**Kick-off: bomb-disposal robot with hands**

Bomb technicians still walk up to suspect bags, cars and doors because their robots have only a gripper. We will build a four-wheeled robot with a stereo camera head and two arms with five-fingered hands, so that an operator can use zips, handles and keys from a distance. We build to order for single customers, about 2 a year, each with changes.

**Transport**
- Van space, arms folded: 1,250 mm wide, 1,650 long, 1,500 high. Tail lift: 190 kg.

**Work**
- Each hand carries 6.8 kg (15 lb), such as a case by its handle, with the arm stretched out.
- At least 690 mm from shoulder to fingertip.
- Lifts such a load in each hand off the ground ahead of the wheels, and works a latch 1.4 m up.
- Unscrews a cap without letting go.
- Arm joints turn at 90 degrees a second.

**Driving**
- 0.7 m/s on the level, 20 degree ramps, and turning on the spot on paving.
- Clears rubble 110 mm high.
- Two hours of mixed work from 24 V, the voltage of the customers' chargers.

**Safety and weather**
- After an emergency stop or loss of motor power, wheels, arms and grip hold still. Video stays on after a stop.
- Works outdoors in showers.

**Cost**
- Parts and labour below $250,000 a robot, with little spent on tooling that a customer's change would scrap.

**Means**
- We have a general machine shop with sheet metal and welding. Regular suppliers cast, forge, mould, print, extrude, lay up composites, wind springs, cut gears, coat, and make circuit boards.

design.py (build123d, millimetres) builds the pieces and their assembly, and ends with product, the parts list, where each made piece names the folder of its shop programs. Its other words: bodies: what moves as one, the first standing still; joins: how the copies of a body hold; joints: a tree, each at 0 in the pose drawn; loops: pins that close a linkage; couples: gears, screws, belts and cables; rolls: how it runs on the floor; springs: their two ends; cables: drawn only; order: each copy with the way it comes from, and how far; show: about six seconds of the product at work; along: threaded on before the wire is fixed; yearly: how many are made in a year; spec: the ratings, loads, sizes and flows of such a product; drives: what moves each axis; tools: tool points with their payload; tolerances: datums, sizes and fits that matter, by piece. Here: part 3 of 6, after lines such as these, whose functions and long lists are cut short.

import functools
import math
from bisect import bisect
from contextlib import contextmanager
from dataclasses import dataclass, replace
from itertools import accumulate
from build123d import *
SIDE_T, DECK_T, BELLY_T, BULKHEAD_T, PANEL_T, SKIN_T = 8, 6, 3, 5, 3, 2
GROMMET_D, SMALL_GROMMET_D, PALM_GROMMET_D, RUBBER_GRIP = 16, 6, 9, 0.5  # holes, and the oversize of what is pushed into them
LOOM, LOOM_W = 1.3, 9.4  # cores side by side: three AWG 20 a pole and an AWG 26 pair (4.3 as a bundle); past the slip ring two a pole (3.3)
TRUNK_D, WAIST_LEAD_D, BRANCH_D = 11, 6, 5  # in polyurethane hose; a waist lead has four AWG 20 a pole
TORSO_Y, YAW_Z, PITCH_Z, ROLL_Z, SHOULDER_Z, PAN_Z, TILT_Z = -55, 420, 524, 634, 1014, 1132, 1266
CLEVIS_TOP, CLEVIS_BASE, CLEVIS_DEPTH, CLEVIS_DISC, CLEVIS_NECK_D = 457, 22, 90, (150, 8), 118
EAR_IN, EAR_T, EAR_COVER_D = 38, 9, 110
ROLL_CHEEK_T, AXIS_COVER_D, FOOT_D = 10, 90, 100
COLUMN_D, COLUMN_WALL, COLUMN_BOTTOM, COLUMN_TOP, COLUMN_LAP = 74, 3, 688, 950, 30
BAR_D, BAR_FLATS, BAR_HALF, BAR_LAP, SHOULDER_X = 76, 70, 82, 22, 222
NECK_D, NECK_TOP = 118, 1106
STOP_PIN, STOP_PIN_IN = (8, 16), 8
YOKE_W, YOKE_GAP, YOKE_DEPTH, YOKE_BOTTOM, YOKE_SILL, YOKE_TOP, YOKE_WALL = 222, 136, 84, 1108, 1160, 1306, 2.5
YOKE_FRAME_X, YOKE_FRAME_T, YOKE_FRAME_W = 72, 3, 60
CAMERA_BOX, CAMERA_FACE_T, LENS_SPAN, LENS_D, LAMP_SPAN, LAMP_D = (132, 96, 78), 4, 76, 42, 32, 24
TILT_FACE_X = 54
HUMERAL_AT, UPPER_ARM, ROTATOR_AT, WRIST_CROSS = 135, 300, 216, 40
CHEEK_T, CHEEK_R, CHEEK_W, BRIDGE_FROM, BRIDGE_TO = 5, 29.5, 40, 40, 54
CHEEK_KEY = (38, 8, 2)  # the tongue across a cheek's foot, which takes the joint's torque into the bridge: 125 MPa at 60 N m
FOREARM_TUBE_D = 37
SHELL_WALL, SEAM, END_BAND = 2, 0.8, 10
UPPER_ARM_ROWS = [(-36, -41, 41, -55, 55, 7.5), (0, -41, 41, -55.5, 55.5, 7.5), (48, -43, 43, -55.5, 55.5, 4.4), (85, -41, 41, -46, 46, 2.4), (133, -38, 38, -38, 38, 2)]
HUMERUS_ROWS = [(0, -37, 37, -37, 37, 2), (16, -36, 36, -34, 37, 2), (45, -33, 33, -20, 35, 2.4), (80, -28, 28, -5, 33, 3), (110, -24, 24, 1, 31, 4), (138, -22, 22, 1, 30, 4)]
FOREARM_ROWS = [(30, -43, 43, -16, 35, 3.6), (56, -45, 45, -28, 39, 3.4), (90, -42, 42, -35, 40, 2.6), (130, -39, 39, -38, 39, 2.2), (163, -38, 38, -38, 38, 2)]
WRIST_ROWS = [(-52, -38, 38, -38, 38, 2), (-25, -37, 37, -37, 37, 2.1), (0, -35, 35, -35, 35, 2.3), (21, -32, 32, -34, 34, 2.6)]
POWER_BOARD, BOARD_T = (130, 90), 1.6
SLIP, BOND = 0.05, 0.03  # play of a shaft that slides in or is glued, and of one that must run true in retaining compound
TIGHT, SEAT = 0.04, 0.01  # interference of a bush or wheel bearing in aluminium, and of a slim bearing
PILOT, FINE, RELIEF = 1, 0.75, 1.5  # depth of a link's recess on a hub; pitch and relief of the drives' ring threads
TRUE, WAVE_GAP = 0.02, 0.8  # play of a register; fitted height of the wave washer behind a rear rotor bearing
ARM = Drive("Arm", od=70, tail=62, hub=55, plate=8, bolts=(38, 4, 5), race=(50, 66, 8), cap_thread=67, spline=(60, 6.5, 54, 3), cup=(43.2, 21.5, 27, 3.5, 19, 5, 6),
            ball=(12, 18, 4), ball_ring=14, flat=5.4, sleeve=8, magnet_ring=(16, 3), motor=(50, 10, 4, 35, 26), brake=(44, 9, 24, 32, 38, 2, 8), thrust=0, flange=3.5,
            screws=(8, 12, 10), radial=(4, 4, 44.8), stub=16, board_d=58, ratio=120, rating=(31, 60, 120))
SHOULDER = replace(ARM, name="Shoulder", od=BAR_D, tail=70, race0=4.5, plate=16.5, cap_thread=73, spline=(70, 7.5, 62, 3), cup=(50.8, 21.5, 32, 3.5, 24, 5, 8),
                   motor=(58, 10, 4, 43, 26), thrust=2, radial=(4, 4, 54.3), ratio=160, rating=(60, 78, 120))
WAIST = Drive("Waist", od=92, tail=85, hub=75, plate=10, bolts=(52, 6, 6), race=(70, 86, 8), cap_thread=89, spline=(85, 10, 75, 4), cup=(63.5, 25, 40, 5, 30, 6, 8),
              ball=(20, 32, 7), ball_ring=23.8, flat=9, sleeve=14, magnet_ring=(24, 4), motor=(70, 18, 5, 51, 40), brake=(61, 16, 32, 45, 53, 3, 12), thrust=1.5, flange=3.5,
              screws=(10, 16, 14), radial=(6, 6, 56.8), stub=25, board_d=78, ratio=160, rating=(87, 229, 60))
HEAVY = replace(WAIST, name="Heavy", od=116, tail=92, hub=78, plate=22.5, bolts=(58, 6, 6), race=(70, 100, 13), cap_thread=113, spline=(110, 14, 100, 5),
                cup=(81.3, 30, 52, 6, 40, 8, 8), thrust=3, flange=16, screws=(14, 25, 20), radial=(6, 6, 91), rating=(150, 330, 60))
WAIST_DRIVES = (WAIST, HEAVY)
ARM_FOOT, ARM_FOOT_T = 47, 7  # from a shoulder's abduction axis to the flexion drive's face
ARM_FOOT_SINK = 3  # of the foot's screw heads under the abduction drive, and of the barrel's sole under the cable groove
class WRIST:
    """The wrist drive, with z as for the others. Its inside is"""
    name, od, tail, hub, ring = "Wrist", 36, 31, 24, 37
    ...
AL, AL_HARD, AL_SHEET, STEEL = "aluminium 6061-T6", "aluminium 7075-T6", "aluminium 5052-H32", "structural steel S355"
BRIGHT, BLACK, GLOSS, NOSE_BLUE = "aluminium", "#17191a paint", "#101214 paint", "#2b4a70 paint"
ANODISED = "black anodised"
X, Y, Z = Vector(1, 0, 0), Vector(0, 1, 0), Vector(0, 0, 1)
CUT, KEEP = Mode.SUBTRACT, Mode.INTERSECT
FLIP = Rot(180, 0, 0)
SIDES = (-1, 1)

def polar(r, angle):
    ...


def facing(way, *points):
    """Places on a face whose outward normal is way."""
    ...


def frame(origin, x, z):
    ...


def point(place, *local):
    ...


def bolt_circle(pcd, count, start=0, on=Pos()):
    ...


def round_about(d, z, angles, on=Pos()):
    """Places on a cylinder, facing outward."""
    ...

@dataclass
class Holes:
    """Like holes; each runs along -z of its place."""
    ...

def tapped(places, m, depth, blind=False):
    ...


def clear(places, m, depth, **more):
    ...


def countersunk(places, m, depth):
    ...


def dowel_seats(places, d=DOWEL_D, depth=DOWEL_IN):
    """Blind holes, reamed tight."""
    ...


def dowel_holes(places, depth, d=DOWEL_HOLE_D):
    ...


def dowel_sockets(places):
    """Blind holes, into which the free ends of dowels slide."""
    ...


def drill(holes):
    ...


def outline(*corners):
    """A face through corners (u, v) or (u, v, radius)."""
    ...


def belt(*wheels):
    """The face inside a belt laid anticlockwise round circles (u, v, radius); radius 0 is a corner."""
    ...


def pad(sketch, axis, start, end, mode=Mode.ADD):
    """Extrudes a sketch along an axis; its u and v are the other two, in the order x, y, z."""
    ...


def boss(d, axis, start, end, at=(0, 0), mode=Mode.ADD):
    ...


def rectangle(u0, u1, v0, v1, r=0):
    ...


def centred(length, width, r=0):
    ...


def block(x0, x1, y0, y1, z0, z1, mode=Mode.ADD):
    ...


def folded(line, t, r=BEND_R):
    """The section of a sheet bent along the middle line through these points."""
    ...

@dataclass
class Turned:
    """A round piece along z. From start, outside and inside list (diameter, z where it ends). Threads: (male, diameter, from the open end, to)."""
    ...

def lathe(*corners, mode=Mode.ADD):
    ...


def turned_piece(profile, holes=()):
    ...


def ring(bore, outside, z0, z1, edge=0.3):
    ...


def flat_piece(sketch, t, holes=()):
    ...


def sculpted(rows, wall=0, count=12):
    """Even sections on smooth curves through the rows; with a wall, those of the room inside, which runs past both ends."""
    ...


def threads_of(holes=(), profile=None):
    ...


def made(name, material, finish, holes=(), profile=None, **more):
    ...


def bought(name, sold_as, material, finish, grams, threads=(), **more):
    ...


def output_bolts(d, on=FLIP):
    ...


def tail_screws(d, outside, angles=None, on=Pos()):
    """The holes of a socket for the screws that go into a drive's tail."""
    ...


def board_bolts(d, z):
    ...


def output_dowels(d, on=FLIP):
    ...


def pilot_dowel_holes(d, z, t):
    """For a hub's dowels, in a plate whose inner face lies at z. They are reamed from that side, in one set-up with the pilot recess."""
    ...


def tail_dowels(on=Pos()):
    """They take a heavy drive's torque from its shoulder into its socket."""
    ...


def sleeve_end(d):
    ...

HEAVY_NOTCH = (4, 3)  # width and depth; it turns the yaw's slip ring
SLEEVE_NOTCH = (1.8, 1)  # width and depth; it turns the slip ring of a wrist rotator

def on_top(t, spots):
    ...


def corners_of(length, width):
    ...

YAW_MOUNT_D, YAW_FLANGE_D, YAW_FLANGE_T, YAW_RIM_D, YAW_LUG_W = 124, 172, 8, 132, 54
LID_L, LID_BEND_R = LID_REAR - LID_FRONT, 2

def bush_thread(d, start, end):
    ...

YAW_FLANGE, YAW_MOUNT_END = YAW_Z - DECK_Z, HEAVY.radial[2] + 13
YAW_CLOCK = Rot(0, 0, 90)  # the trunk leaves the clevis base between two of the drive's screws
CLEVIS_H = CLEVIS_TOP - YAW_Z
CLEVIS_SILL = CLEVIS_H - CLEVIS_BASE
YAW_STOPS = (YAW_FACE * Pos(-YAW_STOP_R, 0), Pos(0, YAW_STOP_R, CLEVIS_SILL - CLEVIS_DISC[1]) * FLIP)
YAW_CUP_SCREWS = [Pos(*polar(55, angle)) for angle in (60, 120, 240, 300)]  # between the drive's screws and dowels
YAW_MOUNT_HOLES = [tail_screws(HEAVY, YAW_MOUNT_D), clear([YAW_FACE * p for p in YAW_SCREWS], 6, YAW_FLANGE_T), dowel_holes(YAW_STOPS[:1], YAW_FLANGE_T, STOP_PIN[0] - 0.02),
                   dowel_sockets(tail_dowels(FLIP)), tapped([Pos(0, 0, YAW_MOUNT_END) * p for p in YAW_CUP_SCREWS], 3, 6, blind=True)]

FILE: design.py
# The trunk crosses the yaw on a slip ring. It hangs from a cup, which is centred on the drive's tail and screwed to the torso plate
YAW_CUP_D, YAW_CUP_FLANGE, YAW_CUP_ROOM, YAW_CUP_END, YAW_LEAD_AT = 97, YAW_MOUNT_END + 3, 143, 147, (0, 37)
YAW_RING_D, YAW_RING_END, YAW_RING_PILOT, YAW_RING_PCD = 56, YAW_CUP_END + 90, 30, 42
YAW_DRUM_D, YAW_DRUM, YAW_RING_STEM, YAW_STEM_IN = 32, (YAW_CUP_END + 8, YAW_RING_END - 5), (12.9, 11.3), 8
YAW_CUP = Turned(YAW_MOUNT_END, [(YAW_MOUNT_D, YAW_CUP_FLANGE), (YAW_CUP_D, YAW_CUP_END)], [(HEAVY.tail, YAW_CUP_ROOM), (YAW_RING_PILOT, YAW_CUP_END)])
YAW_CUP_HOLES = [clear([Pos(0, 0, YAW_CUP_FLANGE) * p for p in YAW_CUP_SCREWS], 3, YAW_CUP_FLANGE - YAW_MOUNT_END),
                 clear(bolt_circle(YAW_RING_PCD, 4, 45, Pos(0, 0, YAW_CUP_END)), 3, YAW_CUP_END - YAW_CUP_ROOM),
                 Holes(on_top(YAW_CUP_END, [YAW_LEAD_AT]), PALM_GROMMET_D, YAW_CUP_END - YAW_CUP_ROOM)]
YAW_RING_HOLES = [tapped(bolt_circle(YAW_RING_PCD, 4, 45, Pos(0, 0, YAW_CUP_END) * FLIP), 3, 6, blind=True)]


def make_slip_ring_cup():
    return turned_piece(YAW_CUP, YAW_CUP_HOLES)


def make_yaw_slip_ring():
    with BuildPart() as case:
        revolve(Turned(YAW_CUP_ROOM + 1, [(YAW_RING_PILOT - SLIP, YAW_CUP_END), (YAW_RING_D, YAW_RING_END)]).sketch(), Axis.Z)
        boss(YAW_RING_STEM[0] + SLIP, "z", YAW_CUP_ROOM, YAW_DRUM[0], mode=CUT)
        boss(YAW_DRUM_D + SLIP, "z", *YAW_DRUM, mode=CUT)
        drill(YAW_RING_HOLES)
    return case.part


def make_yaw_slip_ring_rotor():
    """Its hollow stem steadies the cable sleeve's end, and two dogs slide into the sleeve's notches"""
    (stem, bore), mouth, end = YAW_RING_STEM, sleeve_end(HEAVY), YAW_DRUM[1] - SLIP
    with BuildPart() as rings:
        boss(HEAVY.sleeve - 0.1, "z", mouth - HEAVY_NOTCH[1] + 0.5, mouth + 3)
        pad(centred(2 * HEAVY.sleeve, HEAVY_NOTCH[0] - 0.1), "z", 0, end, KEEP)
        boss(bore, "z", 0, end, mode=CUT)
        revolve(Turned(mouth - YAW_STEM_IN, [(stem, YAW_DRUM[0] + SLIP), (YAW_DRUM_D, end)], [(bore, end)], edge=0.3).sketch(), Axis.Z)
    return rings.part


made("Slip ring cup", AL, BRIGHT)
YAW_RING = "slip ring 56 x 90 on ball bearings, hollow stem, ten rings of 20 A, four of 2 A and a gigabit Ethernet channel, 24 V"
bought("Yaw slip ring", YAW_RING, "aluminium", ANODISED, 290, threads_of(YAW_RING_HOLES))
bought("Yaw slip ring rotor", YAW_RING, "brass", "brass", 180)

EAR_LEG, EAR_SCREWS, EAR_DOWELS = HEAVY.gap / 2, (-19, 0, 19), (-34, 34)
TRUNK_POCKET, TRUNK_EXIT = (44, CLEVIS_H - 3), (0, CLEVIS_DEPTH / 2, CLEVIS_H - CLEVIS_BASE / 2)  # the trunk turns to the rear under the base's closed top


def on_clevis(ys):
    return [p for s in SIDES for p in facing(X * s, *[(s * EAR_LEG, y, CLEVIS_H - CLEVIS_BASE / 2) for y in ys])]


# Behind the clevis base the trunk turns up into a clip. From there to the column it is a free loop, which takes pitch and roll and stands clear of the lid
TRUNK_BEND, TRUNK_RISE, TRUNK_LOOP = 40, 80, (225, 165)  # radius and degrees of that turn; the loop's reach behind the axis, and its height there over the clevis base's face
CLIP_D, CLIP_W, CLIP_TAB, CLIP_REACH = 16, 15, 1.6, 19
TRUNK_TURN = Pos(*TRUNK_EXIT) * Pos(0, 5, TRUNK_BEND)  # the centre of the turn
TRUNK_CLIP = TRUNK_TURN * Rot(TRUNK_RISE, 0, 0) * Pos(0, CLIP_W / 2, -TRUNK_BEND) * Rot(-90, 0, 0)  # z runs along the trunk, y to the rear
CLIP_SEAT = Pos(-CLIP_REACH, -CLIP_D / 2) * Rot(-90, 0, 0)
TRUNK_BRACKET_X, TRUNK_BRACKET_SCREWS, TRUNK_BRACKET_SHELF = (-41, -11), (-33, -19), CLEVIS_H + 5
CLIP_BACK = TRUNK_CLIP * Pos(0, -(CLIP_D + SKIN_T) / 2)
TRUNK_BRACKET_LINE = [*[((CLEVIS_DEPTH + SKIN_T) / 2, z) for z in (CLEVIS_SILL + 2, TRUNK_BRACKET_SHELF)],
                      *[tuple(point(CLIP_BACK, 0, 0, along))[1:] for along in ((TRUNK_BRACKET_SHELF - CLIP_BACK.position.Z) / math.sin(math.radians(TRUNK_RISE)), 9)]]


def behind_clevis(off):
    return facing(Y, *[(x, CLEVIS_DEPTH / 2 + off, TRUNK_EXIT[2]) for x in TRUNK_BRACKET_SCREWS])


TRUNK_BRACKET_HOLES = [clear(behind_clevis(SKIN_T), 4, SKIN_T), clear([TRUNK_CLIP * CLIP_SEAT], 6, SKIN_T)]


def make_trunk_bracket():
    with BuildPart() as bracket:
        pad(folded(TRUNK_BRACKET_LINE, SKIN_T, LID_BEND_R), "x", *TRUNK_BRACKET_X)
        drill(TRUNK_BRACKET_HOLES)
    return bracket.part


def make_trunk_clip():
    with BuildPart() as clip:
        boss(CLIP_D, "z", -CLIP_W / 2, CLIP_W / 2)
        block(-CLIP_REACH - CLIP_W / 2, 0, -CLIP_D / 2, CLIP_TAB - CLIP_D / 2, -CLIP_W / 2, CLIP_W / 2)
        boss(TRUNK_D, "z", -CLIP_W / 2, CLIP_W / 2, mode=CUT)
        drill([clear([CLIP_SEAT * Pos(0, 0, CLIP_TAB)], 6, CLIP_TAB)])
    return clip.part


made("Trunk bracket", AL_SHEET, BRIGHT)
bought("Trunk clip", f"rubber-lined cable clip DIN 3016, band {CLIP_W}, which grips a cable of {TRUNK_D}", "stainless steel", "black rubber", 9)

CLEVIS_BASE_HOLES = [clear(output_bolts(HEAVY, YAW_CLOCK * Pos(0, 0, CLEVIS_H)), 6, CLEVIS_H, counterbore=(11, 7)), Holes([FLIP], *TRUNK_POCKET, end="flat"),
                     Holes(facing(Y, TRUNK_EXIT), GROMMET_D, (CLEVIS_DEPTH - TRUNK_POCKET[0]) / 2 + 3), tapped(on_clevis(EAR_SCREWS), 6, 13, blind=True),
                     dowel_seats(on_clevis(EAR_DOWELS)), dowel_holes(YAW_STOPS[1:], CLEVIS_DISC[1], STOP_PIN[0] - 0.02), dowel_sockets(output_dowels(HEAVY, YAW_CLOCK * FLIP)),
                     tapped(behind_clevis(0), 4, 7.5, blind=True)]


def make_clevis_base():
    with BuildPart() as base:
        boss(CLEVIS_NECK_D, "z", -PILOT, CLEVIS_SILL)
        boss(CLEVIS_DISC[0], "z", CLEVIS_SILL - CLEVIS_DISC[1], CLEVIS_SILL)
        pad(centred(2 * EAR_LEG, 2 * CLEVIS_DISC[0]), "z", -PILOT, CLEVIS_SILL, KEEP)
        pad(centred(2 * EAR_LEG, CLEVIS_DEPTH, 2), "z", CLEVIS_SILL, CLEVIS_H)
        boss(HEAVY.hub, "z", -PILOT, 0, mode=CUT)
        drill(CLEVIS_BASE_HOLES)
    return base.part


# An ear has z outward from the middle of the pitch axis, and y up.
EAR_OUT, EAR_DROP, WAIST_BUSH_D, LINK_END_D = EAR_LEG + EAR_T, PITCH_Z - CLEVIS_TOP + CLEVIS_BASE, 28, 102


def cover_bolts(d, z):
    return bolt_circle(d - 10, 4, 45, Pos(0, 0, z))


EAR_HOLES = [countersunk(on_top(EAR_OUT, [(x, CLEVIS_BASE / 2 - EAR_DROP) for x in EAR_SCREWS]), 6, EAR_T), tapped(cover_bolts(EAR_COVER_D, EAR_OUT), 3, EAR_T),
             dowel_holes(on_top(EAR_OUT, [(x, CLEVIS_BASE / 2 - EAR_DROP) for x in EAR_DOWELS]), EAR_T)]
DRIVE_EAR_HOLES = [*EAR_HOLES, countersunk(output_bolts(HEAVY, Pos(0, 0, EAR_OUT)), 6, EAR_T - PILOT), pilot_dowel_holes(HEAVY, EAR_LEG, EAR_T)]
IDLER_EAR_HOLES = EAR_HOLES


def clevis_ear():
    pad(belt((0, 0, HEAVY.od / 2), (4 - CLEVIS_DEPTH / 2, 4 - EAR_DROP, 4), (CLEVIS_DEPTH / 2 - 4, 4 - EAR_DROP, 4)), "z", EAR_LEG, EAR_OUT)


def make_drive_ear():
    with BuildPart() as ear:
        clevis_ear()
        boss(HEAVY.hub, "z", EAR_LEG, HEAVY.centre, mode=CUT)
        drill(DRIVE_EAR_HOLES)
    return ear.part


def make_idler_ear():
    with BuildPart() as ear:
        clevis_ear()
        boss(HEAVY.od, "z", EAR_IN, EAR_LEG)
        boss(LINK_END_D + 4, "z", EAR_IN, EAR_LEG, mode=CUT)
        boss(WAIST_BUSH_D, "z", EAR_LEG, EAR_OUT, mode=CUT)
        drill(IDLER_EAR_HOLES)
    return ear.part


AXIS_COVER_HOLES, EAR_COVER_HOLES = ([clear(cover_bolts(d, SKIN_T), 3, SKIN_T)] for d in (AXIS_COVER_D, EAR_COVER_D))
IDLER_COVER_HOLES = [*EAR_COVER_HOLES, Holes([Pos(0, 0, SKIN_T)], GROMMET_D + 7, SKIN_T)]


def round_cover(d, holes):
    with BuildPart() as cover:
        boss(d, "z", 0, SKIN_T)
        drill(holes)
    return cover.part


def make_axis_cover():
    return round_cover(AXIS_COVER_D, AXIS_COVER_HOLES)


def make_ear_cover():
    return round_cover(EAR_COVER_D, EAR_COVER_HOLES)


def make_idler_cover():
    return round_cover(EAR_COVER_D, IDLER_COVER_HOLES)


def socket_bore(d, stub):
    """The blind seat of a drive's tail, and the hollow idler journal behind it."""
    boss(d.stub - SLIP, "z", d.back, d.back + stub)
    boss(d.tail, "z", d.step - 1, d.room, mode=CUT)
    if d in WAIST_DRIVES:
        boss(d.od + 1, "z", 0, d.step, mode=CUT)


def stub_hole(d, stub):
    return Holes([Pos(0, 0, d.back + stub)], d.stub - 8, stub + 2)


def lead_way(d):
    """A waist drive's lead comes in through the idler journal, by a sealing grommet; the inner mouth is countersunk"""
    return Holes([Pos(0, 0, d.room) * FLIP], GROMMET_D, d.back + WAIST_STUB - d.room, sink=GROMMET_D + 2)


def cable_groove(d, size, angle, overlap=0.5):
    """A hole beside the seat, from its mouth to the room behind the board."""
    return Holes([Pos(*polar(d.tail / 2 + size / 2 - overlap, angle), d.step) * FLIP], size, d.room - d.step, end="flat")


# The waist link has y up, and x along the roll axis. Two horns reach over the pitch drive's housing and carry the roll cheeks.
LINK_TOP, LINK_KNEE, HORN_ROOT, WAIST_STUB = HEAVY.od / 2, 28, 24, 9
LINK_FROM, LINK_TO = HEAVY.centre - 32, HEAVY.centre + EAR_IN - 1
ROLL_CHEEK_SCREWS = [(s * u, v) for s in SIDES for u, v in ((25, 37), (10, 51))]
ROLL_CHEEK_DOWELS = [(s * 25, 51) for s in SIDES]


def on_waist_link(spots):
    return [p for s in SIDES for p in facing(X * s, *[(s * WAIST.gap / 2, v, HEAVY.centre + u) for u, v in spots])]


WAIST_LINK_HOLES = [tail_screws(HEAVY, HEAVY.od, (90, 210, 270, 330)), lead_way(HEAVY), tapped(on_waist_link(ROLL_CHEEK_SCREWS), 6, 15, blind=True),
                    dowel_seats(on_waist_link(ROLL_CHEEK_DOWELS)), dowel_sockets(tail_dowels(FLIP))]


def make_waist_link():
    half = WAIST.gap / 2
    with BuildPart() as link:
        pad(belt((0, 0, HEAVY.od / 2), (half, LINK_KNEE, 0), (half, LINK_TOP, 0), (-half, LINK_TOP, 0), (-half, LINK_KNEE, 0)), "z", HEAVY.step, LINK_TO)
        for s in SIDES:
            block(s * HORN_ROOT, s * half, LINK_KNEE, LINK_TOP, LINK_FROM, HEAVY.step)
        boss(LINK_END_D, "z", LINK_TO, HEAVY.back)
        socket_bore(HEAVY, WAIST_STUB)
        drill(WAIST_LINK_HOLES)
    return link.part


# A cheek has z outward from its inner face, and its foot toward -y.
ROLL_DROP = ROLL_Z - PITCH_Z
ROLL_FOOT_HOLES = countersunk(on_top(ROLL_CHEEK_T, [(u, v - ROLL_DROP) for u, v in ROLL_CHEEK_SCREWS]), 6, ROLL_CHEEK_T)
ROLL_DOWEL_HOLES = dowel_holes(on_top(ROLL_CHEEK_T, [(u, v - ROLL_DROP) for u, v in ROLL_CHEEK_DOWELS]), ROLL_CHEEK_T)

ROLL_DRIVE_CHEEK_HOLES = [ROLL_FOOT_HOLES, countersunk(output_bolts(WAIST, Pos(0, 0, ROLL_CHEEK_T)), 6, ROLL_CHEEK_T - PILOT), tapped(cover_bolts(AXIS_COVER_D, ROLL_CHEEK_T), 3, 7, blind=True),
                          ROLL_DOWEL_HOLES, pilot_dowel_holes(WAIST, 0, ROLL_CHEEK_T)]
ROLL_IDLER_CHEEK_HOLES = [ROLL_FOOT_HOLES, ROLL_DOWEL_HOLES]


def roll_cheek():
    pad(belt((0, 0, AXIS_COVER_D / 2), (-27, LINK_KNEE + 8 - ROLL_DROP, 8), (27, LINK_KNEE + 8 - ROLL_DROP, 8)), "z", 0, ROLL_CHEEK_T)


def make_roll_drive_cheek():
    with BuildPart() as cheek:
        roll_cheek()
        boss(WAIST.hub, "z", 0, PILOT, mode=CUT)
        drill(ROLL_DRIVE_CHEEK_HOLES)
    return cheek.part


def make_roll_idler_cheek():
    with BuildPart() as cheek:
        roll_cheek()
        Hole(WAIST_BUSH_D / 2)
        drill(ROLL_IDLER_CHEEK_HOLES)
    return cheek.part


def make_waist_bush():
    return ring(WAIST.stub, WAIST_BUSH_D + TIGHT, 0, 8)


COLUMN_BORE, COLUMN_L = COLUMN_D - 2 * COLUMN_WALL, COLUMN_TOP - COLUMN_BOTTOM
COLUMN_SPIGOT = COLUMN_BORE - 0.3  # slides into the raw tube: the foot is bonded there, the head only screwed
FOOT_SEAT, FOOT_FROM, FOOT_POCKET = COLUMN_BOTTOM - ROLL_Z, 16, 49
FOOT_CAP, FOOT_CAP_AT = (22, 1), 36  # the round black cap in the foot's right side
FOOT_CAP_SEAT = Holes(round_about(FOOT_D, FOOT_CAP_AT, [0]), FOOT_CAP[0] + 1, 2, end="flat")
COLUMN_FOOT_HOLES = [tail_screws(WAIST, FOOT_D, (210, 270, 330)), lead_way(WAIST),
                     tapped([p for s in SIDES for p in facing(X * s, (s * COLUMN_SPIGOT / 2, FOOT_SEAT + COLUMN_LAP / 2, WAIST.centre))], 4, 8.2), FOOT_CAP_SEAT]


def make_column_foot():
    with BuildPart() as foot:
        boss(FOOT_D, "z", FOOT_FROM, WAIST.back)
        pad(belt((0, 0, FOOT_D / 2), (COLUMN_D / 2, FOOT_SEAT - 2, 2), (-COLUMN_D / 2, FOOT_SEAT - 2, 2)), "z", WAIST.centre - COLUMN_D / 2, WAIST.centre + COLUMN_D / 2)
        boss(COLUMN_SPIGOT, "y", FOOT_SEAT, FOOT_SEAT + COLUMN_LAP, (0, WAIST.centre))
        socket_bore(WAIST, WAIST_STUB)
        boss(52, "y", FOOT_POCKET, FOOT_SEAT + COLUMN_LAP, (0, WAIST.centre), CUT)
        drill(COLUMN_FOOT_HOLES)
    return foot.part


def make_foot_cap():
    with BuildPart() as cap:
        boss(FOOT_CAP[0], "z", 0, FOOT_CAP[1])
    return cap.part


COLLAR_ANGLES = range(0, 360, 60)
COLUMN_HOLES = [countersunk(round_about(COLUMN_D, z, angles), 4, COLUMN_WALL + 0.5) for z, angles in ((COLUMN_LAP / 2, (0, 180)), (COLUMN_L - COLUMN_LAP / 2, COLLAR_ANGLES))]
TRUNK_ENTRY = 48
TRUNK_HOLE = Holes(round_about(COLUMN_D, TRUNK_ENTRY, [90]), GROMMET_D, COLUMN_WALL + 2)


def make_column():
    with BuildPart() as column:
        boss(COLUMN_D, "z", 0, COLUMN_L)
        Hole(COLUMN_BORE / 2)
        drill([*COLUMN_HOLES, TRUNK_HOLE])
    return column.part


TRUNK_SEAL_GRIP, WAIST_SEAL_GRIP = 0.9, 1.2  # oversizes that squeeze a sealing grommet by 15 and 11 %


def grommet(bore, grip):
    return turned_piece(Turned(-COLUMN_WALL - 1, [(GROMMET_D + grip, 0), (GROMMET_D + 5, 2)], [(bore, 2)]))


def flat_grommet(hole):
    return turned_piece(Turned(-4, [(hole + RUBBER_GRIP, 0), (hole + 3, 0.8)], [(hole - 2, 0.8)], edge=0.2))


def make_grommet():
    return grommet(GROMMET_D - 4, RUBBER_GRIP)


def make_trunk_grommet():
    return grommet(TRUNK_D, TRUNK_SEAL_GRIP)


def make_waist_grommet():
    return grommet(WAIST_LEAD_D, WAIST_SEAL_GRIP)


def make_small_grommet():
    return flat_grommet(SMALL_GROMMET_D)


def make_palm_grommet():
    return flat_grommet(PALM_GROMMET_D)


COLLAR_H, COLLAR_FLOOR = SHOULDER_Z - BAR_FLATS / 2 - COLUMN_TOP, 8
COLLAR_SCREWS, NECK_SCREWS = corners_of(38, 18), corners_of(90, 16)
COLUMN_HEAD = Turned(-COLUMN_LAP, [(COLUMN_SPIGOT, 0), (COLUMN_D, COLLAR_H)], [(56, COLLAR_H - COLLAR_FLOOR), (20, COLLAR_H)], edge=0.6)
COLUMN_HEAD_HOLES = [clear(on_top(COLLAR_H, COLLAR_SCREWS), 6, COLLAR_FLOOR), tapped(round_about(COLUMN_SPIGOT, -COLUMN_LAP / 2, COLLAR_ANGLES), 4, 6.2)]


def make_column_head():
    return turned_piece(COLUMN_HEAD, COLUMN_HEAD_HOLES)


# The shoulder bar has z along the shoulders and y up.
BAR_ANGLES = (45, 135, 225, 315)
SHOULDER_BAR = Turned(-BAR_HALF, [(BAR_D, BAR_HALF)], [(ARM.tail, BAR_LAP - BAR_HALF), (44, BAR_HALF - BAR_LAP), (ARM.tail, BAR_HALF)], edge=1)
SHOULDER_BAR_HOLES = [*[countersunk(round_about(BAR_D, s * (BAR_HALF - 10), BAR_ANGLES), 5, 8) for s in SIDES],
                      tapped(facing(-Y, *[(x, -BAR_FLATS / 2, z) for z, x in COLLAR_SCREWS]), 6, 10, blind=True),
                      tapped(facing(Y, *[(x, BAR_FLATS / 2, z) for z, x in NECK_SCREWS]), 5, 9.5, blind=True),
                      Holes([p for s in SIDES for p in facing(Y * s, (0, s * BAR_FLATS / 2, 0))], 20, 17)]


def make_shoulder_bar():
    with BuildPart() as bar:
        revolve(SHOULDER_BAR.sketch(), Axis.Z)
        Box(BAR_FLATS, BAR_FLATS, 2 * BAR_HALF, mode=KEEP)
        drill(SHOULDER_BAR_HOLES)
    return bar.part


NAME_PLATE = (140, 29, 1)


def make_name_plate():
    return flat_piece(centred(*NAME_PLATE[:2], 2), NAME_PLATE[2])


TUBE_END = SHOULDER_X - ARM_FOOT - BAR_HALF
SHOULDER_TUBE = Turned(SHOULDER.step, [(SHOULDER.od, TUBE_END), (ARM.tail - SLIP, TUBE_END + 20)], [(SHOULDER.tail, TUBE_END - 3), (SHOULDER.board_d, TUBE_END + 3), (48, TUBE_END + 20)])
SHOULDER_TUBE_HOLES = [tail_screws(SHOULDER, SHOULDER.od), tapped(round_about(ARM.tail - SLIP, TUBE_END + 10, BAR_ANGLES), 5, 7.3)]


def make_shoulder_tube():
    return turned_piece(SHOULDER_TUBE, SHOULDER_TUBE_HOLES)


for name, finish, holes in (("Torso plate", BRIGHT, YAW_MOUNT_HOLES), ("Clevis base", BRIGHT, CLEVIS_BASE_HOLES), ("Drive ear", BRIGHT, EAR_HOLES), ("Idler ear", BRIGHT, EAR_HOLES),
                            ("Waist link", ANODISED, WAIST_LINK_HOLES), ("Roll drive cheek", ANODISED, ROLL_DRIVE_CHEEK_HOLES), ("Roll idler cheek", ANODISED, ()),
                            ("Column foot", BRIGHT, COLUMN_FOOT_HOLES), ("Column", ANODISED, ()), ("Column head", BRIGHT, COLUMN_HEAD_HOLES), ("Axis cover", ANODISED, ()),
                            ("Ear cover", ANODISED, ()), ("Idler cover", ANODISED, ()), ("Foot cap", ANODISED, ()),
                            ("Shoulder bar", BRIGHT, SHOULDER_BAR_HOLES), ("Shoulder tube", BRIGHT, SHOULDER_TUBE_HOLES), ("Name plate", ANODISED, ())):
    made(name, AL, finish, holes)
bought("Grommet", "push-in cable grommet for a hole of 16, bore 12", "rubber", "black rubber", 2)
bought("Small grommet", "push-in cable grommet for a hole of 6, bore 4", "rubber", "black rubber", 0.2)
bought("Palm grommet", "push-in cable grommet for a hole of 9, bore 7", "rubber", "black rubber", 0.3)
for name, lead in (("Trunk grommet", TRUNK_D), ("Waist grommet", WAIST_LEAD_D)):
    bought(name, f"push-in sealing grommet IP67 for a hole of 16, which grips a cable of {lead}", "rubber EPDM", "black rubber", 2)
bought("Waist bush", "PTFE-lined plain bush 25 x 28 x 8", "bronze", "bronze", 8)

# ---------------------------------------------------------------- neck and head

NECK_FOOT, NECK_FLANGE, NECK_RIM = PAN_Z - SHOULDER_Z - BAR_FLATS / 2, 12, 3
# A screw head under the yoke frame meets the lug on the neck socket just past 170 degrees each way
NECK_SLEEVE_D, PAN_LUG_W, PAN_LUG = 78, 6, (0.5, 4.5)
NECK_SPIGOT = NECK_D - 2 * YOKE_WALL - 0.2
NECK_SOCKET = Turned(PAN_LUG[0], [(NECK_SLEEVE_D, NECK_FOOT - NECK_FLANGE), (NECK_SPIGOT, NECK_FOOT - NECK_RIM), (NECK_D, NECK_FOOT)],
                     [(ARM.od + 1, ARM.step), (ARM.tail, NECK_FOOT - 1.5), (18, NECK_FOOT)])
NECK_COVER_SCREWS = (NECK_FOOT - (NECK_FLANGE + NECK_RIM) / 2, (45, 135, 225, 315))
NECK_SOCKET_HOLES = [tail_screws(ARM, NECK_SLEEVE_D), clear(on_top(NECK_FOOT, NECK_SCREWS), 5, NECK_FLANGE), tapped(round_about(NECK_SPIGOT, *NECK_COVER_SCREWS), 3, 6, blind=True)]
NECK_COVER_HOLES = clear(round_about(NECK_D, *NECK_COVER_SCREWS), 3, YOKE_WALL + 1)


def make_neck_socket():
    with BuildPart() as socket:
        revolve(NECK_SOCKET.sketch(), Axis.Z)
        with BuildSketch():
            Circle(NECK_D / 2)
            add(rectangle(-NECK_D, 0, -PAN_LUG_W / 2, PAN_LUG_W / 2), mode=CUT)
        extrude(amount=PAN_LUG[1], mode=CUT)
        drill(NECK_SOCKET_HOLES)
    return socket.part


def make_neck_cover():
    top, foot, r, hole = PAN_Z - NECK_TOP, NECK_FOOT - NECK_RIM, NECK_D / 2, NECK_SLEEVE_D / 2 + 0.5
    with BuildPart() as cover:
        lathe((hole, top), (r, top, 6), (r, foot), (r - YOKE_WALL, foot), (r - YOKE_WALL, top + YOKE_WALL, 3.5), (hole, top + YOKE_WALL))
        drill([NECK_COVER_HOLES])
    return cover.part


# The yoke's pieces have their origin on the pan drive's face.
TILT_UP = TILT_Z - PAN_Z
YOKE_OUTER = YOKE_FRAME_X + YOKE_FRAME_T
YOKE_LINE = [(s * (YOKE_FRAME_X + YOKE_FRAME_T / 2), z) for s, z in ((-1, TILT_UP + 24), (-1, YOKE_FRAME_T / 2), (1, YOKE_FRAME_T / 2), (1, TILT_UP + 24))]
TILT_DRIVE = frame((-TILT_FACE_X, 0, TILT_UP), Y, -X)
TILT_PCD, TILT_PIN_D, TILT_BUSH_D, YOKE_WAY = 46, 12, 14, 20
PAN_STOP = tapped([Pos(NECK_SLEEVE_D / 2, 0) * FLIP], 4, YOKE_FRAME_T)
YOKE_FRAME_HOLES = [clear(output_bolts(ARM, Pos(0, 0, YOKE_FRAME_T)), 5, YOKE_FRAME_T), Holes([Pos(0, 0, YOKE_FRAME_T)], 14, YOKE_FRAME_T),
                    Holes(facing(-X, (-YOKE_OUTER, 0, TILT_UP)), WRIST.od + 1, YOKE_FRAME_T),
                    tapped(bolt_circle(TILT_PCD, 4, 45, TILT_DRIVE * Pos(0, 0, YOKE_OUTER - TILT_FACE_X)), 3, YOKE_FRAME_T),
                    Holes(facing(X, (YOKE_OUTER, 0, TILT_UP)), TILT_BUSH_D, YOKE_FRAME_T, ream=True),
                    Holes([p for s in SIDES for p in facing(X * s, (s * YOKE_OUTER, 0, YOKE_WAY))], PALM_GROMMET_D, YOKE_FRAME_T), PAN_STOP]


def make_yoke_frame():
    with BuildPart() as yoke:
        pad(folded(YOKE_LINE, YOKE_FRAME_T), "y", -YOKE_FRAME_W / 2, YOKE_FRAME_W / 2)
        drill(YOKE_FRAME_HOLES)
    return yoke.part


YOKE_SCREW_X, YOKE_SCREW_SEAT = 95, 4
YOKE_SCREWS = [(-YOKE_SCREW_X, z) for z in (50, 110)] + [(YOKE_SCREW_X, 19 + 37 * k) for k in range(4)]
YOKE_BACK_SCREWS = [(-x, z) for x, z in YOKE_SCREWS]


def yoke_body(inset):
    x, gap, low, sill, top = YOKE_W / 2 - inset, YOKE_GAP / 2 + inset, YOKE_BOTTOM - PAN_Z + inset, YOKE_SILL - PAN_Z - inset, YOKE_TOP - PAN_Z - inset
    half = [(66 - inset / 2, low, 30 - inset), (x, 20 + inset / 2, 60 - inset), (x, top, 34 - inset)]
    with BuildPart(mode=Mode.PRIVATE) as body:
        pad(outline(*half, *[(-u, v, r) for u, v, r in half[::-1]]), "y", inset - YOKE_DEPTH / 2, 0)
        fillet(body.edges().group_by(Axis.Y)[0], 16 - inset)
        pad(rectangle(-gap, gap, sill, 2 * top, 5 + inset), "y", -YOKE_DEPTH, 1, CUT)
    return body.part


def yoke_half(bosses):
    with BuildPart(mode=Mode.PRIVATE) as room:
        add(yoke_body(YOKE_WALL))
        for at in bosses:
            boss(10, "y", -YOKE_DEPTH, 0, at, CUT)
        for s in SIDES:
            for z in (60, 110):  # ribs that clasp the frame
                block(s * YOKE_GAP / 2, s * (YOKE_OUTER + 4), -YOKE_DEPTH, 8 - YOKE_FRAME_W / 2, z, z + 3, CUT)
            block(s * 45, s * 48, -YOKE_DEPTH, 8 - YOKE_FRAME_W / 2, -4, YOKE_FRAME_T + 4, CUT)
    add(yoke_body(0))
    add(room.part, mode=CUT)
    pad(folded(YOKE_LINE, YOKE_FRAME_T + 0.2), "y", -YOKE_FRAME_W / 2, 0, CUT)
    boss(NECK_SLEEVE_D + 2, "z", -30, 0, mode=CUT)
    boss(WRIST.od + 2, "x", -YOKE_FRAME_X, YOKE_FRAME_X, (0, TILT_UP), CUT)


def make_yoke_front():
    with BuildPart() as cover:
        yoke_half(YOKE_SCREWS)
        for at in YOKE_SCREWS:
            boss(3.2, "y", -YOKE_SCREW_SEAT, 0, at, CUT)
            boss(7, "y", -YOKE_DEPTH, -YOKE_SCREW_SEAT, at, CUT)
    return cover.part


def make_yoke_back():
    with BuildPart() as cover:
        yoke_half(YOKE_BACK_SCREWS)
        for at in YOKE_BACK_SCREWS:
            boss(2.3, "y", -12, 0, at, CUT)
    return cover.part


TILT_SEAT = YOKE_OUTER - TILT_FACE_X
TILT_SOCKET = Turned(TILT_SEAT, [(54, TILT_SEAT + 3), (WRIST.ring, WRIST.board)], [(WRIST.od + 0.5, WRIST.step), (WRIST.tail, WRIST.board)], edge=0.2)
TILT_SOCKET_HOLES = [tail_screws(WRIST, WRIST.ring), clear(bolt_circle(TILT_PCD, 4, 45, Pos(0, 0, TILT_SEAT + 3)), 3, 3)]


def make_tilt_socket():
    return turned_piece(TILT_SOCKET, TILT_SOCKET_HOLES)


TILT_PIN = Turned(-10, [(TILT_PIN_D - SLIP, 13)], [(8, 13)])


def make_tilt_pin():
    return turned_piece(TILT_PIN)


def make_tilt_bush():
    return ring(TILT_PIN_D, TILT_BUSH_D + TIGHT, 0, 6, 0.2)


# The camera housing has its origin on the tilt axis.
CAMERA_FRONT = CAMERA_FACE_T - CAMERA_BOX[1] / 2
FACE_SCREWS = corners_of(CAMERA_BOX[0] - 16, CAMERA_BOX[2] - 16)
TILT_HUB_HOLES = clear(output_bolts(WRIST, frame((3 - TILT_FACE_X, 0, 0), Y, X)), 3, 3)


def make_camera_housing():
    wide, deep, high = CAMERA_BOX
    with BuildPart() as housing:
        pad(centred(wide, high, 12), "y", CAMERA_FRONT, deep / 2)
        fillet(housing.edges().group_by(Axis.Y)[-1], 10)
        pad(centred(wide - 6, high - 6, 9), "y", CAMERA_FRONT, deep / 2 - 6, CUT)
        for at in FACE_SCREWS:
            boss(11, "y", CAMERA_FRONT, CAMERA_FRONT + 12, at)
            boss(2.3, "y", CAMERA_FRONT, CAMERA_FRONT + 10.5, at, CUT)
        boss(WRIST.od + 8, "x", 1 - wide / 2, 3 - TILT_FACE_X)
        boss(WRIST.od + 2, "x", -wide / 2, -TILT_FACE_X - PILOT, mode=CUT)
        boss(WRIST.hub + 0.2, "x", -wide / 2, -TILT_FACE_X, mode=CUT)
        boss(20, "x", wide / 2 - 10, wide / 2 - 1)
        boss(TILT_PIN_D + 0.15, "x", wide / 2 - 10, wide / 2, mode=CUT)
        drill([TILT_HUB_HOLES])
    return housing.part


LENS_SCREWS = [(s * LENS_SPAN / 2 + u, v) for s in SIDES for u, v in corners_of(38, 38) if u * v * s > 0]
LAMP_PLATE, LAMP_SPOTS, LAMP_SCREWS = (29, 68, 1), [(0, s * LAMP_SPAN / 2) for s in SIDES], [(s * 10.5, v) for s in SIDES for v in (-30, 0, 30)]
LAMP_PLATE_HOLES = [clear(on_top(LAMP_PLATE[2], LAMP_SCREWS), 2.5, LAMP_PLATE[2]), Holes(on_top(LAMP_PLATE[2], LAMP_SPOTS), 18.2, LAMP_PLATE[2])]
CAMERA_FACE_HOLES = [clear(on_top(CAMERA_FACE_T, FACE_SCREWS), 3, CAMERA_FACE_T), clear(on_top(CAMERA_FACE_T, LENS_SCREWS), 3, CAMERA_FACE_T),
                     Holes(on_top(CAMERA_FACE_T, [(s * LENS_SPAN / 2, 0) for s in SIDES]), LENS_D + 0.4, CAMERA_FACE_T),
                     Holes(on_top(CAMERA_FACE_T, LAMP_SPOTS), 18.2, CAMERA_FACE_T), tapped(on_top(CAMERA_FACE_T, LAMP_SCREWS), 2.5, CAMERA_FACE_T)]
CAMERA_HOLES = [tapped(on_top(0, corners_of(38, 38)), 3, 6, blind=True)]


def make_camera_face():
    return flat_piece(centred(CAMERA_BOX[0], CAMERA_BOX[2], 12), CAMERA_FACE_T, CAMERA_FACE_HOLES)


def make_lamp_plate():
    return flat_piece(centred(*LAMP_PLATE[:2], 4), LAMP_PLATE[2], LAMP_PLATE_HOLES)


def make_camera():
    with BuildPart() as camera:
        pad(centred(44, 44, 4), "z", -19, 0)
        lathe((0, 0), (LENS_D / 2, 0), (LENS_D / 2, 11), (18, 11), (17, 8), (13, 8), (12, 6), (0, 6))
        drill(CAMERA_HOLES)
    return camera.part


def make_camera_lens():
    with BuildPart() as lens:
        lathe((0, 6), (11, 6), (11, 7), (5, 9, 12), (0, 9))
    return lens.part


def make_head_lamp():
    with BuildPart() as lamp:
        lathe((0, -22), (9, -22), (9, 0), (LAMP_D / 2, 0), (LAMP_D / 2, 3, 2), (0, 4))
    return lamp.part


made("Neck socket", AL, BRIGHT, NECK_SOCKET_HOLES)
made("Yoke frame", AL_SHEET, BRIGHT, YOKE_FRAME_HOLES)
made("Tilt socket", AL, BRIGHT)
made("Tilt pin", "stainless steel 303", "stainless steel")
made("Camera face", AL, ANODISED, CAMERA_FACE_HOLES)
made("Lamp plate", AL, ANODISED)
for name in ("Neck cover", "Yoke front", "Yoke back", "Camera housing"):
    made(name, "PA12", "black plastic")
bought("Tilt bush", "PTFE-lined plain bush 12 x 14 x 6", "bronze", "bronze", 2)
bought("Camera", "colour camera 44 x 44 with wide lens, 24 V 2 W", "aluminium", "dark grey paint", 85, threads_of(CAMERA_HOLES))
bought("Camera lens", "colour camera 44 x 44 with wide lens, 24 V 2 W", "glass", "#27365c plastic", 3)
bought("Head lamp", "LED lamp M18, 24 V 1.5 W", "aluminium", "#f4efcf plastic", 16, bush_thread(18, 0, -16))

# ---------------------------------------------------------------- arms


def foot_face(d, foot, up=0):
    """Where a socket's foot stands on the drive before it, facing the socket's barrel."""
    return frame((0, up - foot, d.centre), X, Y)


def foot_holes(d, foot, thick, outside, head):
    """Two screws stand in the open; the other two are reached through the barrel."""
    reach = foot - thick + outside / 2
    return [clear(output_bolts(d, foot_face(d, foot) * FLIP), d.bolts[2], thick),
            Holes([p for p in output_bolts(d, foot_face(d, foot, thick + reach)) if p.position.Z > d.centre], head, reach, end="flat")]


def footed_barrel(d, outside, foot, thick, neck, sink=0):
    pad(belt((0, 0, outside / 2), (-neck, thick - sink - foot, 0), (neck, thick - sink - foot, 0)), "z", d.step, d.back)
    boss(d.hub + 2.4, "y", -foot - PILOT, thick - foot, (0, d.centre))
    boss(d.hub, "y", -foot - PILOT, -foot, (0, d.centre), CUT)


ARM_STUB = 5.3
SHOULDER_SOCKET_HOLES = [tail_screws(SHOULDER, SHOULDER.od, (0, 90, 180)), *foot_holes(SHOULDER, ARM_FOOT, ARM_FOOT_T - ARM_FOOT_SINK, SHOULDER.od, 9),
                         Holes([p for p in output_bolts(SHOULDER, foot_face(SHOULDER, ARM_FOOT, ARM_FOOT_T)) if p.position.Z < SHOULDER.centre], 9, ARM_FOOT_SINK, end="flat"),
                         cable_groove(SHOULDER, 7, 270, 2.2), stub_hole(SHOULDER, ARM_STUB), Holes([foot_face(SHOULDER, ARM_FOOT) * FLIP], 14, 15, end="flat")]


def make_shoulder_socket():
    with BuildPart() as socket:
        footed_barrel(SHOULDER, SHOULDER.od, ARM_FOOT, ARM_FOOT_T, 30, ARM_FOOT_SINK)
        socket_bore(SHOULDER, ARM_STUB)
        drill(SHOULDER_SOCKET_HOLES)
    return socket.part


BRIDGE_MID, BRIDGE_SCREWS, ARM_BUSH_D = (BRIDGE_FROM + BRIDGE_TO) / 2, (-13, 13), 18
LOOM_WAY, CHEEK_GROOVE = LOOM_W + 1.1, LOOM + 0.7
CHEEK_FOOT_HOLES = countersunk(on_top(CHEEK_T, [(u, -BRIDGE_MID) for u in BRIDGE_SCREWS]), 5, CHEEK_T + CHEEK_KEY[2])
ELBOW_CAP_T, ELBOW_CAP_SCREWS = 2.5, [polar(23.5, 22.5 + 45 * k) for k in range(8)]
ELBOW_CAP_HOLES = countersunk(on_top(ELBOW_CAP_T, ELBOW_CAP_SCREWS), 3, ELBOW_CAP_T)
DRIVE_CHEEK_HOLES = [CHEEK_FOOT_HOLES, countersunk(output_bolts(ARM, Pos(0, 0, CHEEK_T)), 5, CHEEK_T - PILOT), Holes([Pos(0, 0, CHEEK_T)], 13, CHEEK_T - PILOT),
                     tapped(on_top(CHEEK_T, ELBOW_CAP_SCREWS), 3, CHEEK_T - PILOT)]
IDLER_CHEEK_HOLES = [CHEEK_FOOT_HOLES, tapped(on_top(CHEEK_T, ELBOW_CAP_SCREWS), 3, CHEEK_T)]


def arm_cheek():
    pad(belt((0, 0, CHEEK_R), (2 - CHEEK_W / 2, 2 - BRIDGE_TO, 2), (CHEEK_W / 2 - 2, 2 - BRIDGE_TO, 2)), "z", 0, CHEEK_T)
    pad(Pos(0, -BRIDGE_MID) * centred(CHEEK_KEY[0], CHEEK_KEY[1] - TRUE, 1), "z", -CHEEK_KEY[2], 0)


def make_drive_cheek():
    with BuildPart() as cheek:
        arm_cheek()
        boss(ARM.hub, "z", 0, PILOT, mode=CUT)
        block(-LOOM_WAY / 2, LOOM_WAY / 2, -BRIDGE_TO, 0, CHEEK_T - CHEEK_GROOVE, CHEEK_T, CUT)  # way of the flat cable
        drill(DRIVE_CHEEK_HOLES)
    return cheek.part


def make_idler_cheek():
    with BuildPart() as cheek:
        arm_cheek()
        Hole(ARM_BUSH_D / 2)
        drill(IDLER_CHEEK_HOLES)
    return cheek.part


def make_arm_bush():
    return ring(ARM.stub, ARM_BUSH_D + TIGHT, 0, CHEEK_T, 0.2)


def make_elbow_cap():
    with BuildPart() as cap:
        lathe((0, 0), (CHEEK_R - 1, 0), (CHEEK_R - 1, ELBOW_CAP_T, 1.2), (0, ELBOW_CAP_T))
        drill([ELBOW_CAP_HOLES])
    return cap.part


KEY_FLOOR, SHOULDER_KEY_FLOOR = (d.gap / 2 - CHEEK_KEY[2] for d in (ARM, SHOULDER))


def bridge_holes(way, across, floor):
    return tapped([p for s in SIDES for p in facing(way * s, *[way * (s * floor) + across * u + Z * BRIDGE_MID for u in BRIDGE_SCREWS])], 5, 11, blind=True)


def key_slots(axis, floor):
    """They run along this axis across both ends of a bridge, for the cheeks' tongues."""
    for s in SIDES:
        pad(rectangle(s * floor, s * 2 * floor, BRIDGE_MID - CHEEK_KEY[1] / 2, BRIDGE_MID + CHEEK_KEY[1] / 2), axis, -CHEEK_W, CHEEK_W, CUT)


# A limb's pieces have z along the limb from its joint, and its front toward -y.
HUMERAL_DRIVE = frame((0, 0, HUMERAL_AT), -X, -Z)
SHELL_SCREW_AT, SHELL_SCREW_SEAT, SHELL_SCREW_MOUTH = 62, 43.5, 58
UPPER_ARM_FRAME_HOLES = [tail_screws(ARM, ARM.od, on=HUMERAL_DRIVE), bridge_holes(Y, X, SHOULDER_KEY_FLOOR), tapped(round_about(ARM.od, SHELL_SCREW_AT, (60, 120, 240, 300)), 3, 4.2),
                         Holes(round_about(ARM.od, BRIDGE_TO + 4.5, (90, 270)), 8, 5)]


def make_upper_arm_frame():
    with BuildPart() as arm:
        pad(centred(CHEEK_W, SHOULDER.gap), "z", BRIDGE_FROM, BRIDGE_TO)
        boss(ARM.od, "z", BRIDGE_TO - 3, HUMERAL_AT - ARM.step)
        fillet(arm.edges().filter_by(Axis.Z).filter_by(lambda e: abs(e.length - 3) < 0.01 and abs(e.center().Y) < ARM.od / 2), 6)
        boss(ARM.tail, "z", BRIDGE_TO, HUMERAL_AT, mode=CUT)
        pad(centred(28, 40, 8), "z", BRIDGE_FROM, BRIDGE_TO, CUT)
        key_slots("x", SHOULDER_KEY_FLOOR)
        drill(UPPER_ARM_FRAME_HOLES)
    return arm.part


UPPER_ARM_SHELL_HOLES = clear(round_about(2 * SHELL_SCREW_MOUTH, SHELL_SCREW_AT, (60, 300)), 3, SHELL_SCREW_MOUTH - ARM.od / 2 + 0.5, counterbore=(6.5, SHELL_SCREW_MOUTH - SHELL_SCREW_SEAT))


def seams(rows, lengthwise=True, band=True):
    with BuildPart(mode=Mode.PRIVATE) as blade:
        if lengthwise:
            block(-SEAM / 2, SEAM / 2, -60, 60, rows[0][0] - 0.5, rows[-1][0] + 0.5)
        if band:
            block(-60, 60, -60, 60, rows[-1][0] - END_BAND - SEAM, rows[-1][0] - END_BAND)
        loft(sculpted(rows, SEAM), mode=CUT)
    add(blade.part, mode=CUT)

def make_upper_arm_shell():
    ear, cheek = 33, SHOULDER.gap / 2 + 1
    with BuildPart() as shell:
        loft(sculpted(UPPER_ARM_ROWS))
        with BuildPart(mode=CUT):
            loft(sculpted(UPPER_ARM_ROWS, SHELL_WALL))
            with Locations(*UPPER_ARM_SHELL_HOLES.places):
                Cylinder(5.5, 2 * SHELL_SCREW_MOUTH - ARM.od - 0.1, mode=CUT)
        seams(UPPER_ARM_ROWS, lengthwise=False)
        pad(outline((-ear, -ear, ear - 1), (ear, -ear, ear - 1), (ear, 26, 6), (50, 26), (50, 140), (-50, 140), (-50, 38), (-ear, 38, 6)), "y", -60, 60, KEEP)
        pad(outline((-50, -40), (50, -40), (50, 21), (0, 39), (-50, 39)), "y", -cheek, cheek, CUT)  # the shoulder swings between the ears
        drill([UPPER_ARM_SHELL_HOLES])
    return shell.part


HUMERUS = UPPER_ARM - HUMERAL_AT
FLANGE_D, FLANGE_T, TANG_X, BEAM_Y, BEAM_X, TANG_END, LAP_SCREWS = 62, 7, (-9, 1), (6, 26), 15, 54, (24, 45)
TANG_LIP = 3  # the elbow socket's beam lies between two lips, which take its moment: 90 MPa at 60 N m
HUMERUS_FLANGE_HOLES = [clear(output_bolts(ARM, Pos(0, 0, FLANGE_T)), 5, FLANGE_T), tapped(facing(X, *[(TANG_X[1], sum(BEAM_Y) / 2, z) for z in LAP_SCREWS]), 8, TANG_X[1] - TANG_X[0]),
                        tapped(round_about(FLANGE_D, FLANGE_T / 2 + 0.5, (0, 180)), 3, 6, blind=True), Holes([FLIP], 8, FLANGE_T + 1, end="point")]


def make_humerus_flange():
    with BuildPart() as flange:
        boss(FLANGE_D, "z", -PILOT, FLANGE_T)
        boss(ARM.hub, "z", -PILOT, 0, mode=CUT)
        pad(rectangle(TANG_X[0], TANG_X[1] + TANG_LIP, BEAM_Y[0] - TANG_LIP, BEAM_Y[1] + TANG_LIP, 1), "z", FLANGE_T, TANG_END)
        pad(rectangle(BEAM_Y[0] - TRUE / 2, BEAM_Y[1] + TRUE / 2, FLANGE_T + 2, HUMERUS, 5.5), "x", TANG_X[1], BEAM_X, CUT)
        drill(HUMERUS_FLANGE_HOLES)
    return flange.part


# The elbow socket has x toward the back of the arm and y toward the hand.
ELBOW_GROOVE = 295
ELBOW_SOCKET_HOLES = [tail_screws(ARM, ARM.od, (0, 90, 180)), clear(on_top(ARM.centre + BEAM_X, [(sum(BEAM_Y) / 2, z - HUMERUS) for z in LAP_SCREWS]), 8, BEAM_X - TANG_X[1], counterbore=(14, 4)),
                      cable_groove(ARM, 7, ELBOW_GROOVE), stub_hole(ARM, ARM_STUB)]


def make_elbow_socket():
    with BuildPart() as socket:
        barrel = belt((0, 0, ARM.od / 2), (*polar(34, ELBOW_GROOVE), 7))
        with BuildSketch(Plane.XY.offset(ARM.centre + TANG_X[1])) as beam:
            add([barrel, rectangle(*BEAM_Y, 14 - HUMERUS, -10, 3)])
            fillet(beam.vertices().filter_by(lambda v: -45 < v.Y < -20 and min(abs(v.X - x) for x in BEAM_Y) < 0.01), 8)
        extrude(amount=BEAM_X - TANG_X[1])
        pad(barrel, "z", ARM.step, ARM.back)
        socket_bore(ARM, ARM_STUB)
        drill(ELBOW_SOCKET_HOLES)
    return socket.part


HUMERUS_SHELL_HOLES = clear(round_about(76, FLANGE_T / 2 + 0.5, (0, 180)), 3, 8, counterbore=(6.2, 3.5))


def make_humerus_shell():
    with BuildPart() as shell:
        loft(sculpted(HUMERUS_ROWS))
        with BuildPart(mode=CUT):
            loft(sculpted(HUMERUS_ROWS, SHELL_WALL))
            boss(80, "z", -2, 9, mode=CUT)
            boss(FLANGE_D + 0.4, "z", -2, 10)
        boss(ARM.od + 2, "x", -40, 40, (0, HUMERUS), CUT)
        pad(Pos(0, HUMERUS) * belt((0, 0, ARM.od / 2 + 3), (*polar(34, ELBOW_GROOVE), 12)), "x", ARM.step - ARM.centre - 1, 40, CUT)
        for z in LAP_SCREWS:
            boss(14, "x", BEAM_X, 40, (sum(BEAM_Y) / 2, z), CUT)
        drill([HUMERUS_SHELL_HOLES])
    return shell.part


SPIGOT_END, SPIGOT_SCREW = BRIDGE_TO + 24, BRIDGE_TO + 12
FOREARM_BRIDGE_HOLES = [bridge_holes(X, Y, KEY_FLOOR), tapped(round_about(WRIST.tail - SLIP, SPIGOT_SCREW, (90, 270)), 4, 5.8), Holes([Pos(0, 0, SPIGOT_END)], 20, SPIGOT_END - BRIDGE_FROM),
                        tapped(facing(Y, *[(s * 17, CHEEK_W / 2, BRIDGE_MID) for s in SIDES]), 3, 7, blind=True)]


def make_forearm_bridge():
    with BuildPart() as bridge:
        pad(centred(ARM.gap, CHEEK_W, 2), "z", BRIDGE_FROM, BRIDGE_TO)
        boss(WRIST.tail - SLIP, "z", BRIDGE_TO, SPIGOT_END)
        key_slots("y", KEY_FLOOR)
        drill(FOREARM_BRIDGE_HOLES)
    return bridge.part


ROTATOR_DRIVE = Pos(0, 0, ROTATOR_AT) * FLIP
TUBE_WINDOW = 110
# The slip ring of the endless wrist rotation is screwed to that drive's tail and comes out with it; it is drawn in the drive's coordinates
SLIP_RING_D, SLIP_RING, SLIP_RING_STEM, HOLDER, HOLDER_WAY = 15.5, (51, 86), (5.5, 3.8), (50, 60), 11.6
HOLDER_FOOT = WRIST.board + BOARD_T
HOLDER_HOLES = [clear(board_bolts(WRIST, HOLDER[1]), 2, HOLDER[1] - HOLDER_FOOT, counterbore=(4.4, HOLDER[1] - HOLDER_FOOT - 7)),
                Holes([Pos(0, -HOLDER_WAY, HOLDER[1])], 4, HOLDER[1] - HOLDER[0])]
FOREARM_TUBE = Turned(BRIDGE_TO, [(FOREARM_TUBE_D, ROTATOR_AT - WRIST.step)], [(WRIST.tail, SPIGOT_END + 2), (29, ROTATOR_AT - HOLDER[1] - 2), (WRIST.tail, ROTATOR_AT - WRIST.step)])
FOREARM_TUBE_HOLES = [tail_screws(WRIST, FOREARM_TUBE_D, on=ROTATOR_DRIVE), countersunk(round_about(FOREARM_TUBE_D, SPIGOT_SCREW, (90, 270)), 4, 3.5),
                      Holes(round_about(FOREARM_TUBE_D, TUBE_WINDOW, (0, 180)), PALM_GROMMET_D, 6)]


def make_forearm_tube():
    return turned_piece(FOREARM_TUBE, FOREARM_TUBE_HOLES)


def make_slip_ring_holder():
    with BuildPart() as holder:
        add(ring(SLIP_RING_D + 0.2, WRIST.tail - 0.4, *HOLDER))
        for seat in board_bolts(WRIST, 0):
            boss(5.4, "z", HOLDER_FOOT, HOLDER[0], tuple(seat.position)[:2])
        drill(HOLDER_HOLES)
    return holder.part


def make_slip_ring():
    start, end = SLIP_RING
    with BuildPart() as case:
        add(turned_piece(Turned(start, [(SLIP_RING_D, end)], edge=0.2)))
        boss(SLIP_RING_STEM[0] + SLIP, "z", start, start + 3, mode=CUT)
        boss(11 + SLIP, "z", start + 3, end - 7, mode=CUT)
    return case.part


def make_slip_ring_rotor():
    """Two dogs on its hollow stem slide into the notches of the cable sleeve"""
    (start, end), (stem, bore), mouth = SLIP_RING, SLIP_RING_STEM, sleeve_end(WRIST) + 0.2
    with BuildPart() as rings:
        revolve(Turned(mouth - SLEEVE_NOTCH[1], [(stem, start + 3 + SLIP), (11, end - 7 - SLIP)], [(bore, end - 7 - SLIP)], edge=0.1).sketch(), Axis.Z)
        for s in SIDES:
            block(-stem, stem, s * (SLEEVE_NOTCH[0] - SLIP) / 2, s * stem, 0, mouth, CUT)
    return rings.part


FOREARM_SHELL_HOLES = clear(facing(Y, *[(s * 17, 42, BRIDGE_MID) for s in SIDES]), 3, 22, counterbore=(6.5, 16))


def make_forearm_shell():
    end = FOREARM_ROWS[-1][0]
    with BuildPart() as shell:
        loft(sculpted(FOREARM_ROWS))
        with BuildPart(mode=CUT):
            loft(sculpted(FOREARM_ROWS, SHELL_WALL))
            boss(90, "z", end - 3, end + 2, mode=CUT)
            for s in SIDES:
                boss(11, "y", CHEEK_W / 2, 45, (s * 17, BRIDGE_MID), CUT)
        seams(FOREARM_ROWS)
        boss(FOREARM_TUBE_D + 1, "z", end - 4, end + 1, mode=CUT)
        boss(ARM.od + 4, "x", -50, 50, mode=CUT)
        for s in SIDES:
            pad(belt((0, 0, CHEEK_R + 1), (CHEEK_W / 2 - 2, BRIDGE_TO - 2, 3), (2 - CHEEK_W / 2, BRIDGE_TO - 2, 3)), "x", s * 28, s * 50, CUT)
        block(-30, 30, -50, 0, 0, BRIDGE_TO - 3, CUT)
        block(-50, -28, -LOOM_WAY / 2, LOOM_WAY / 2, BRIDGE_TO, BRIDGE_TO + 4, CUT)  # way of the flat cable
        drill([FOREARM_SHELL_HOLES])
    return shell.part


WRIST_NECK, CUFF_SCREWS = 14, [(13, 8), (21.5, 8)]  # the cuff's screws: behind the rotator's axis, and above its face
WRIST_SOCKET_HOLES = [tail_screws(WRIST, WRIST.ring, (0, 90, 180)), *foot_holes(WRIST, WRIST.foot, WRIST.foot_t, WRIST.ring, 6), cable_groove(WRIST, 5, 270),
                      Holes([foot_face(WRIST, WRIST.foot) * FLIP], 7, 11, end="flat"),
                      tapped([p for s in SIDES for p in facing(X * s, *[(s * WRIST_NECK, up - WRIST.foot, WRIST.centre + back) for back, up in CUFF_SCREWS])], 3, 6, blind=True)]


def make_wrist_socket():
    d = WRIST
    with BuildPart() as socket:
        with BuildSketch(Plane.XY.offset(d.step)) as barrel:
            Circle(d.ring / 2)
            add(rectangle(-WRIST_NECK, WRIST_NECK, d.foot_t - d.foot, 0))
            fillet(barrel.vertices().filter_by(lambda v: -16 < v.Y < -10), 6)
        extrude(amount=d.back - d.step)
        boss(d.hub + 3, "y", -d.foot - PILOT, d.foot_t - d.foot, (0, d.centre))
        boss(d.hub, "y", -d.foot - PILOT, -d.foot, (0, d.centre), CUT)
        boss(d.tail, "z", d.step, d.room, mode=CUT)
        drill(WRIST_SOCKET_HOLES)
    return socket.part


CUFF_VENT, CUFF_VENTS = (14, 4, 1.9), [(s * 11, z) for s in SIDES for z in (-42, -20)]
WRIST_CUFF_HOLES = clear([p for s in SIDES for p in facing(X * s, *[(s * 36, *at) for at in CUFF_SCREWS])], 3, 36 - WRIST_NECK, counterbore=(6.5, 33 - WRIST_NECK))


def make_wrist_cuff():
    with BuildPart() as cuff:
        loft(sculpted(WRIST_ROWS))
        with BuildPart(mode=CUT):
            loft(sculpted(WRIST_ROWS, SHELL_WALL))
            for s in SIDES:
                pad(belt(*[(*at, 4.75) for at in CUFF_SCREWS]), "x", *sorted((s * WRIST_NECK, s * 40)), CUT)
        seams(WRIST_ROWS, band=False)
        for at in CUFF_VENTS:
            pad(Pos(*at) * centred(*CUFF_VENT), "y", -40, 0, CUT)
        boss(WRIST.ring + 2, "y", -40, 40, (0, WRIST.foot), CUT)
        drill([WRIST_CUFF_HOLES])
    return cuff.part


# The wrist bracket has its origin on the deviation axis.
BRACKET_T, BRACKET_R, BRACKET_KNEE = 5, 14, 10
BRACKET_OUT = WRIST.centre + BRACKET_T
BRACKET_FACES = (frame((0, -BRACKET_OUT, 0), X, -Y), frame((BRACKET_OUT, 0, WRIST_CROSS), Y, X))
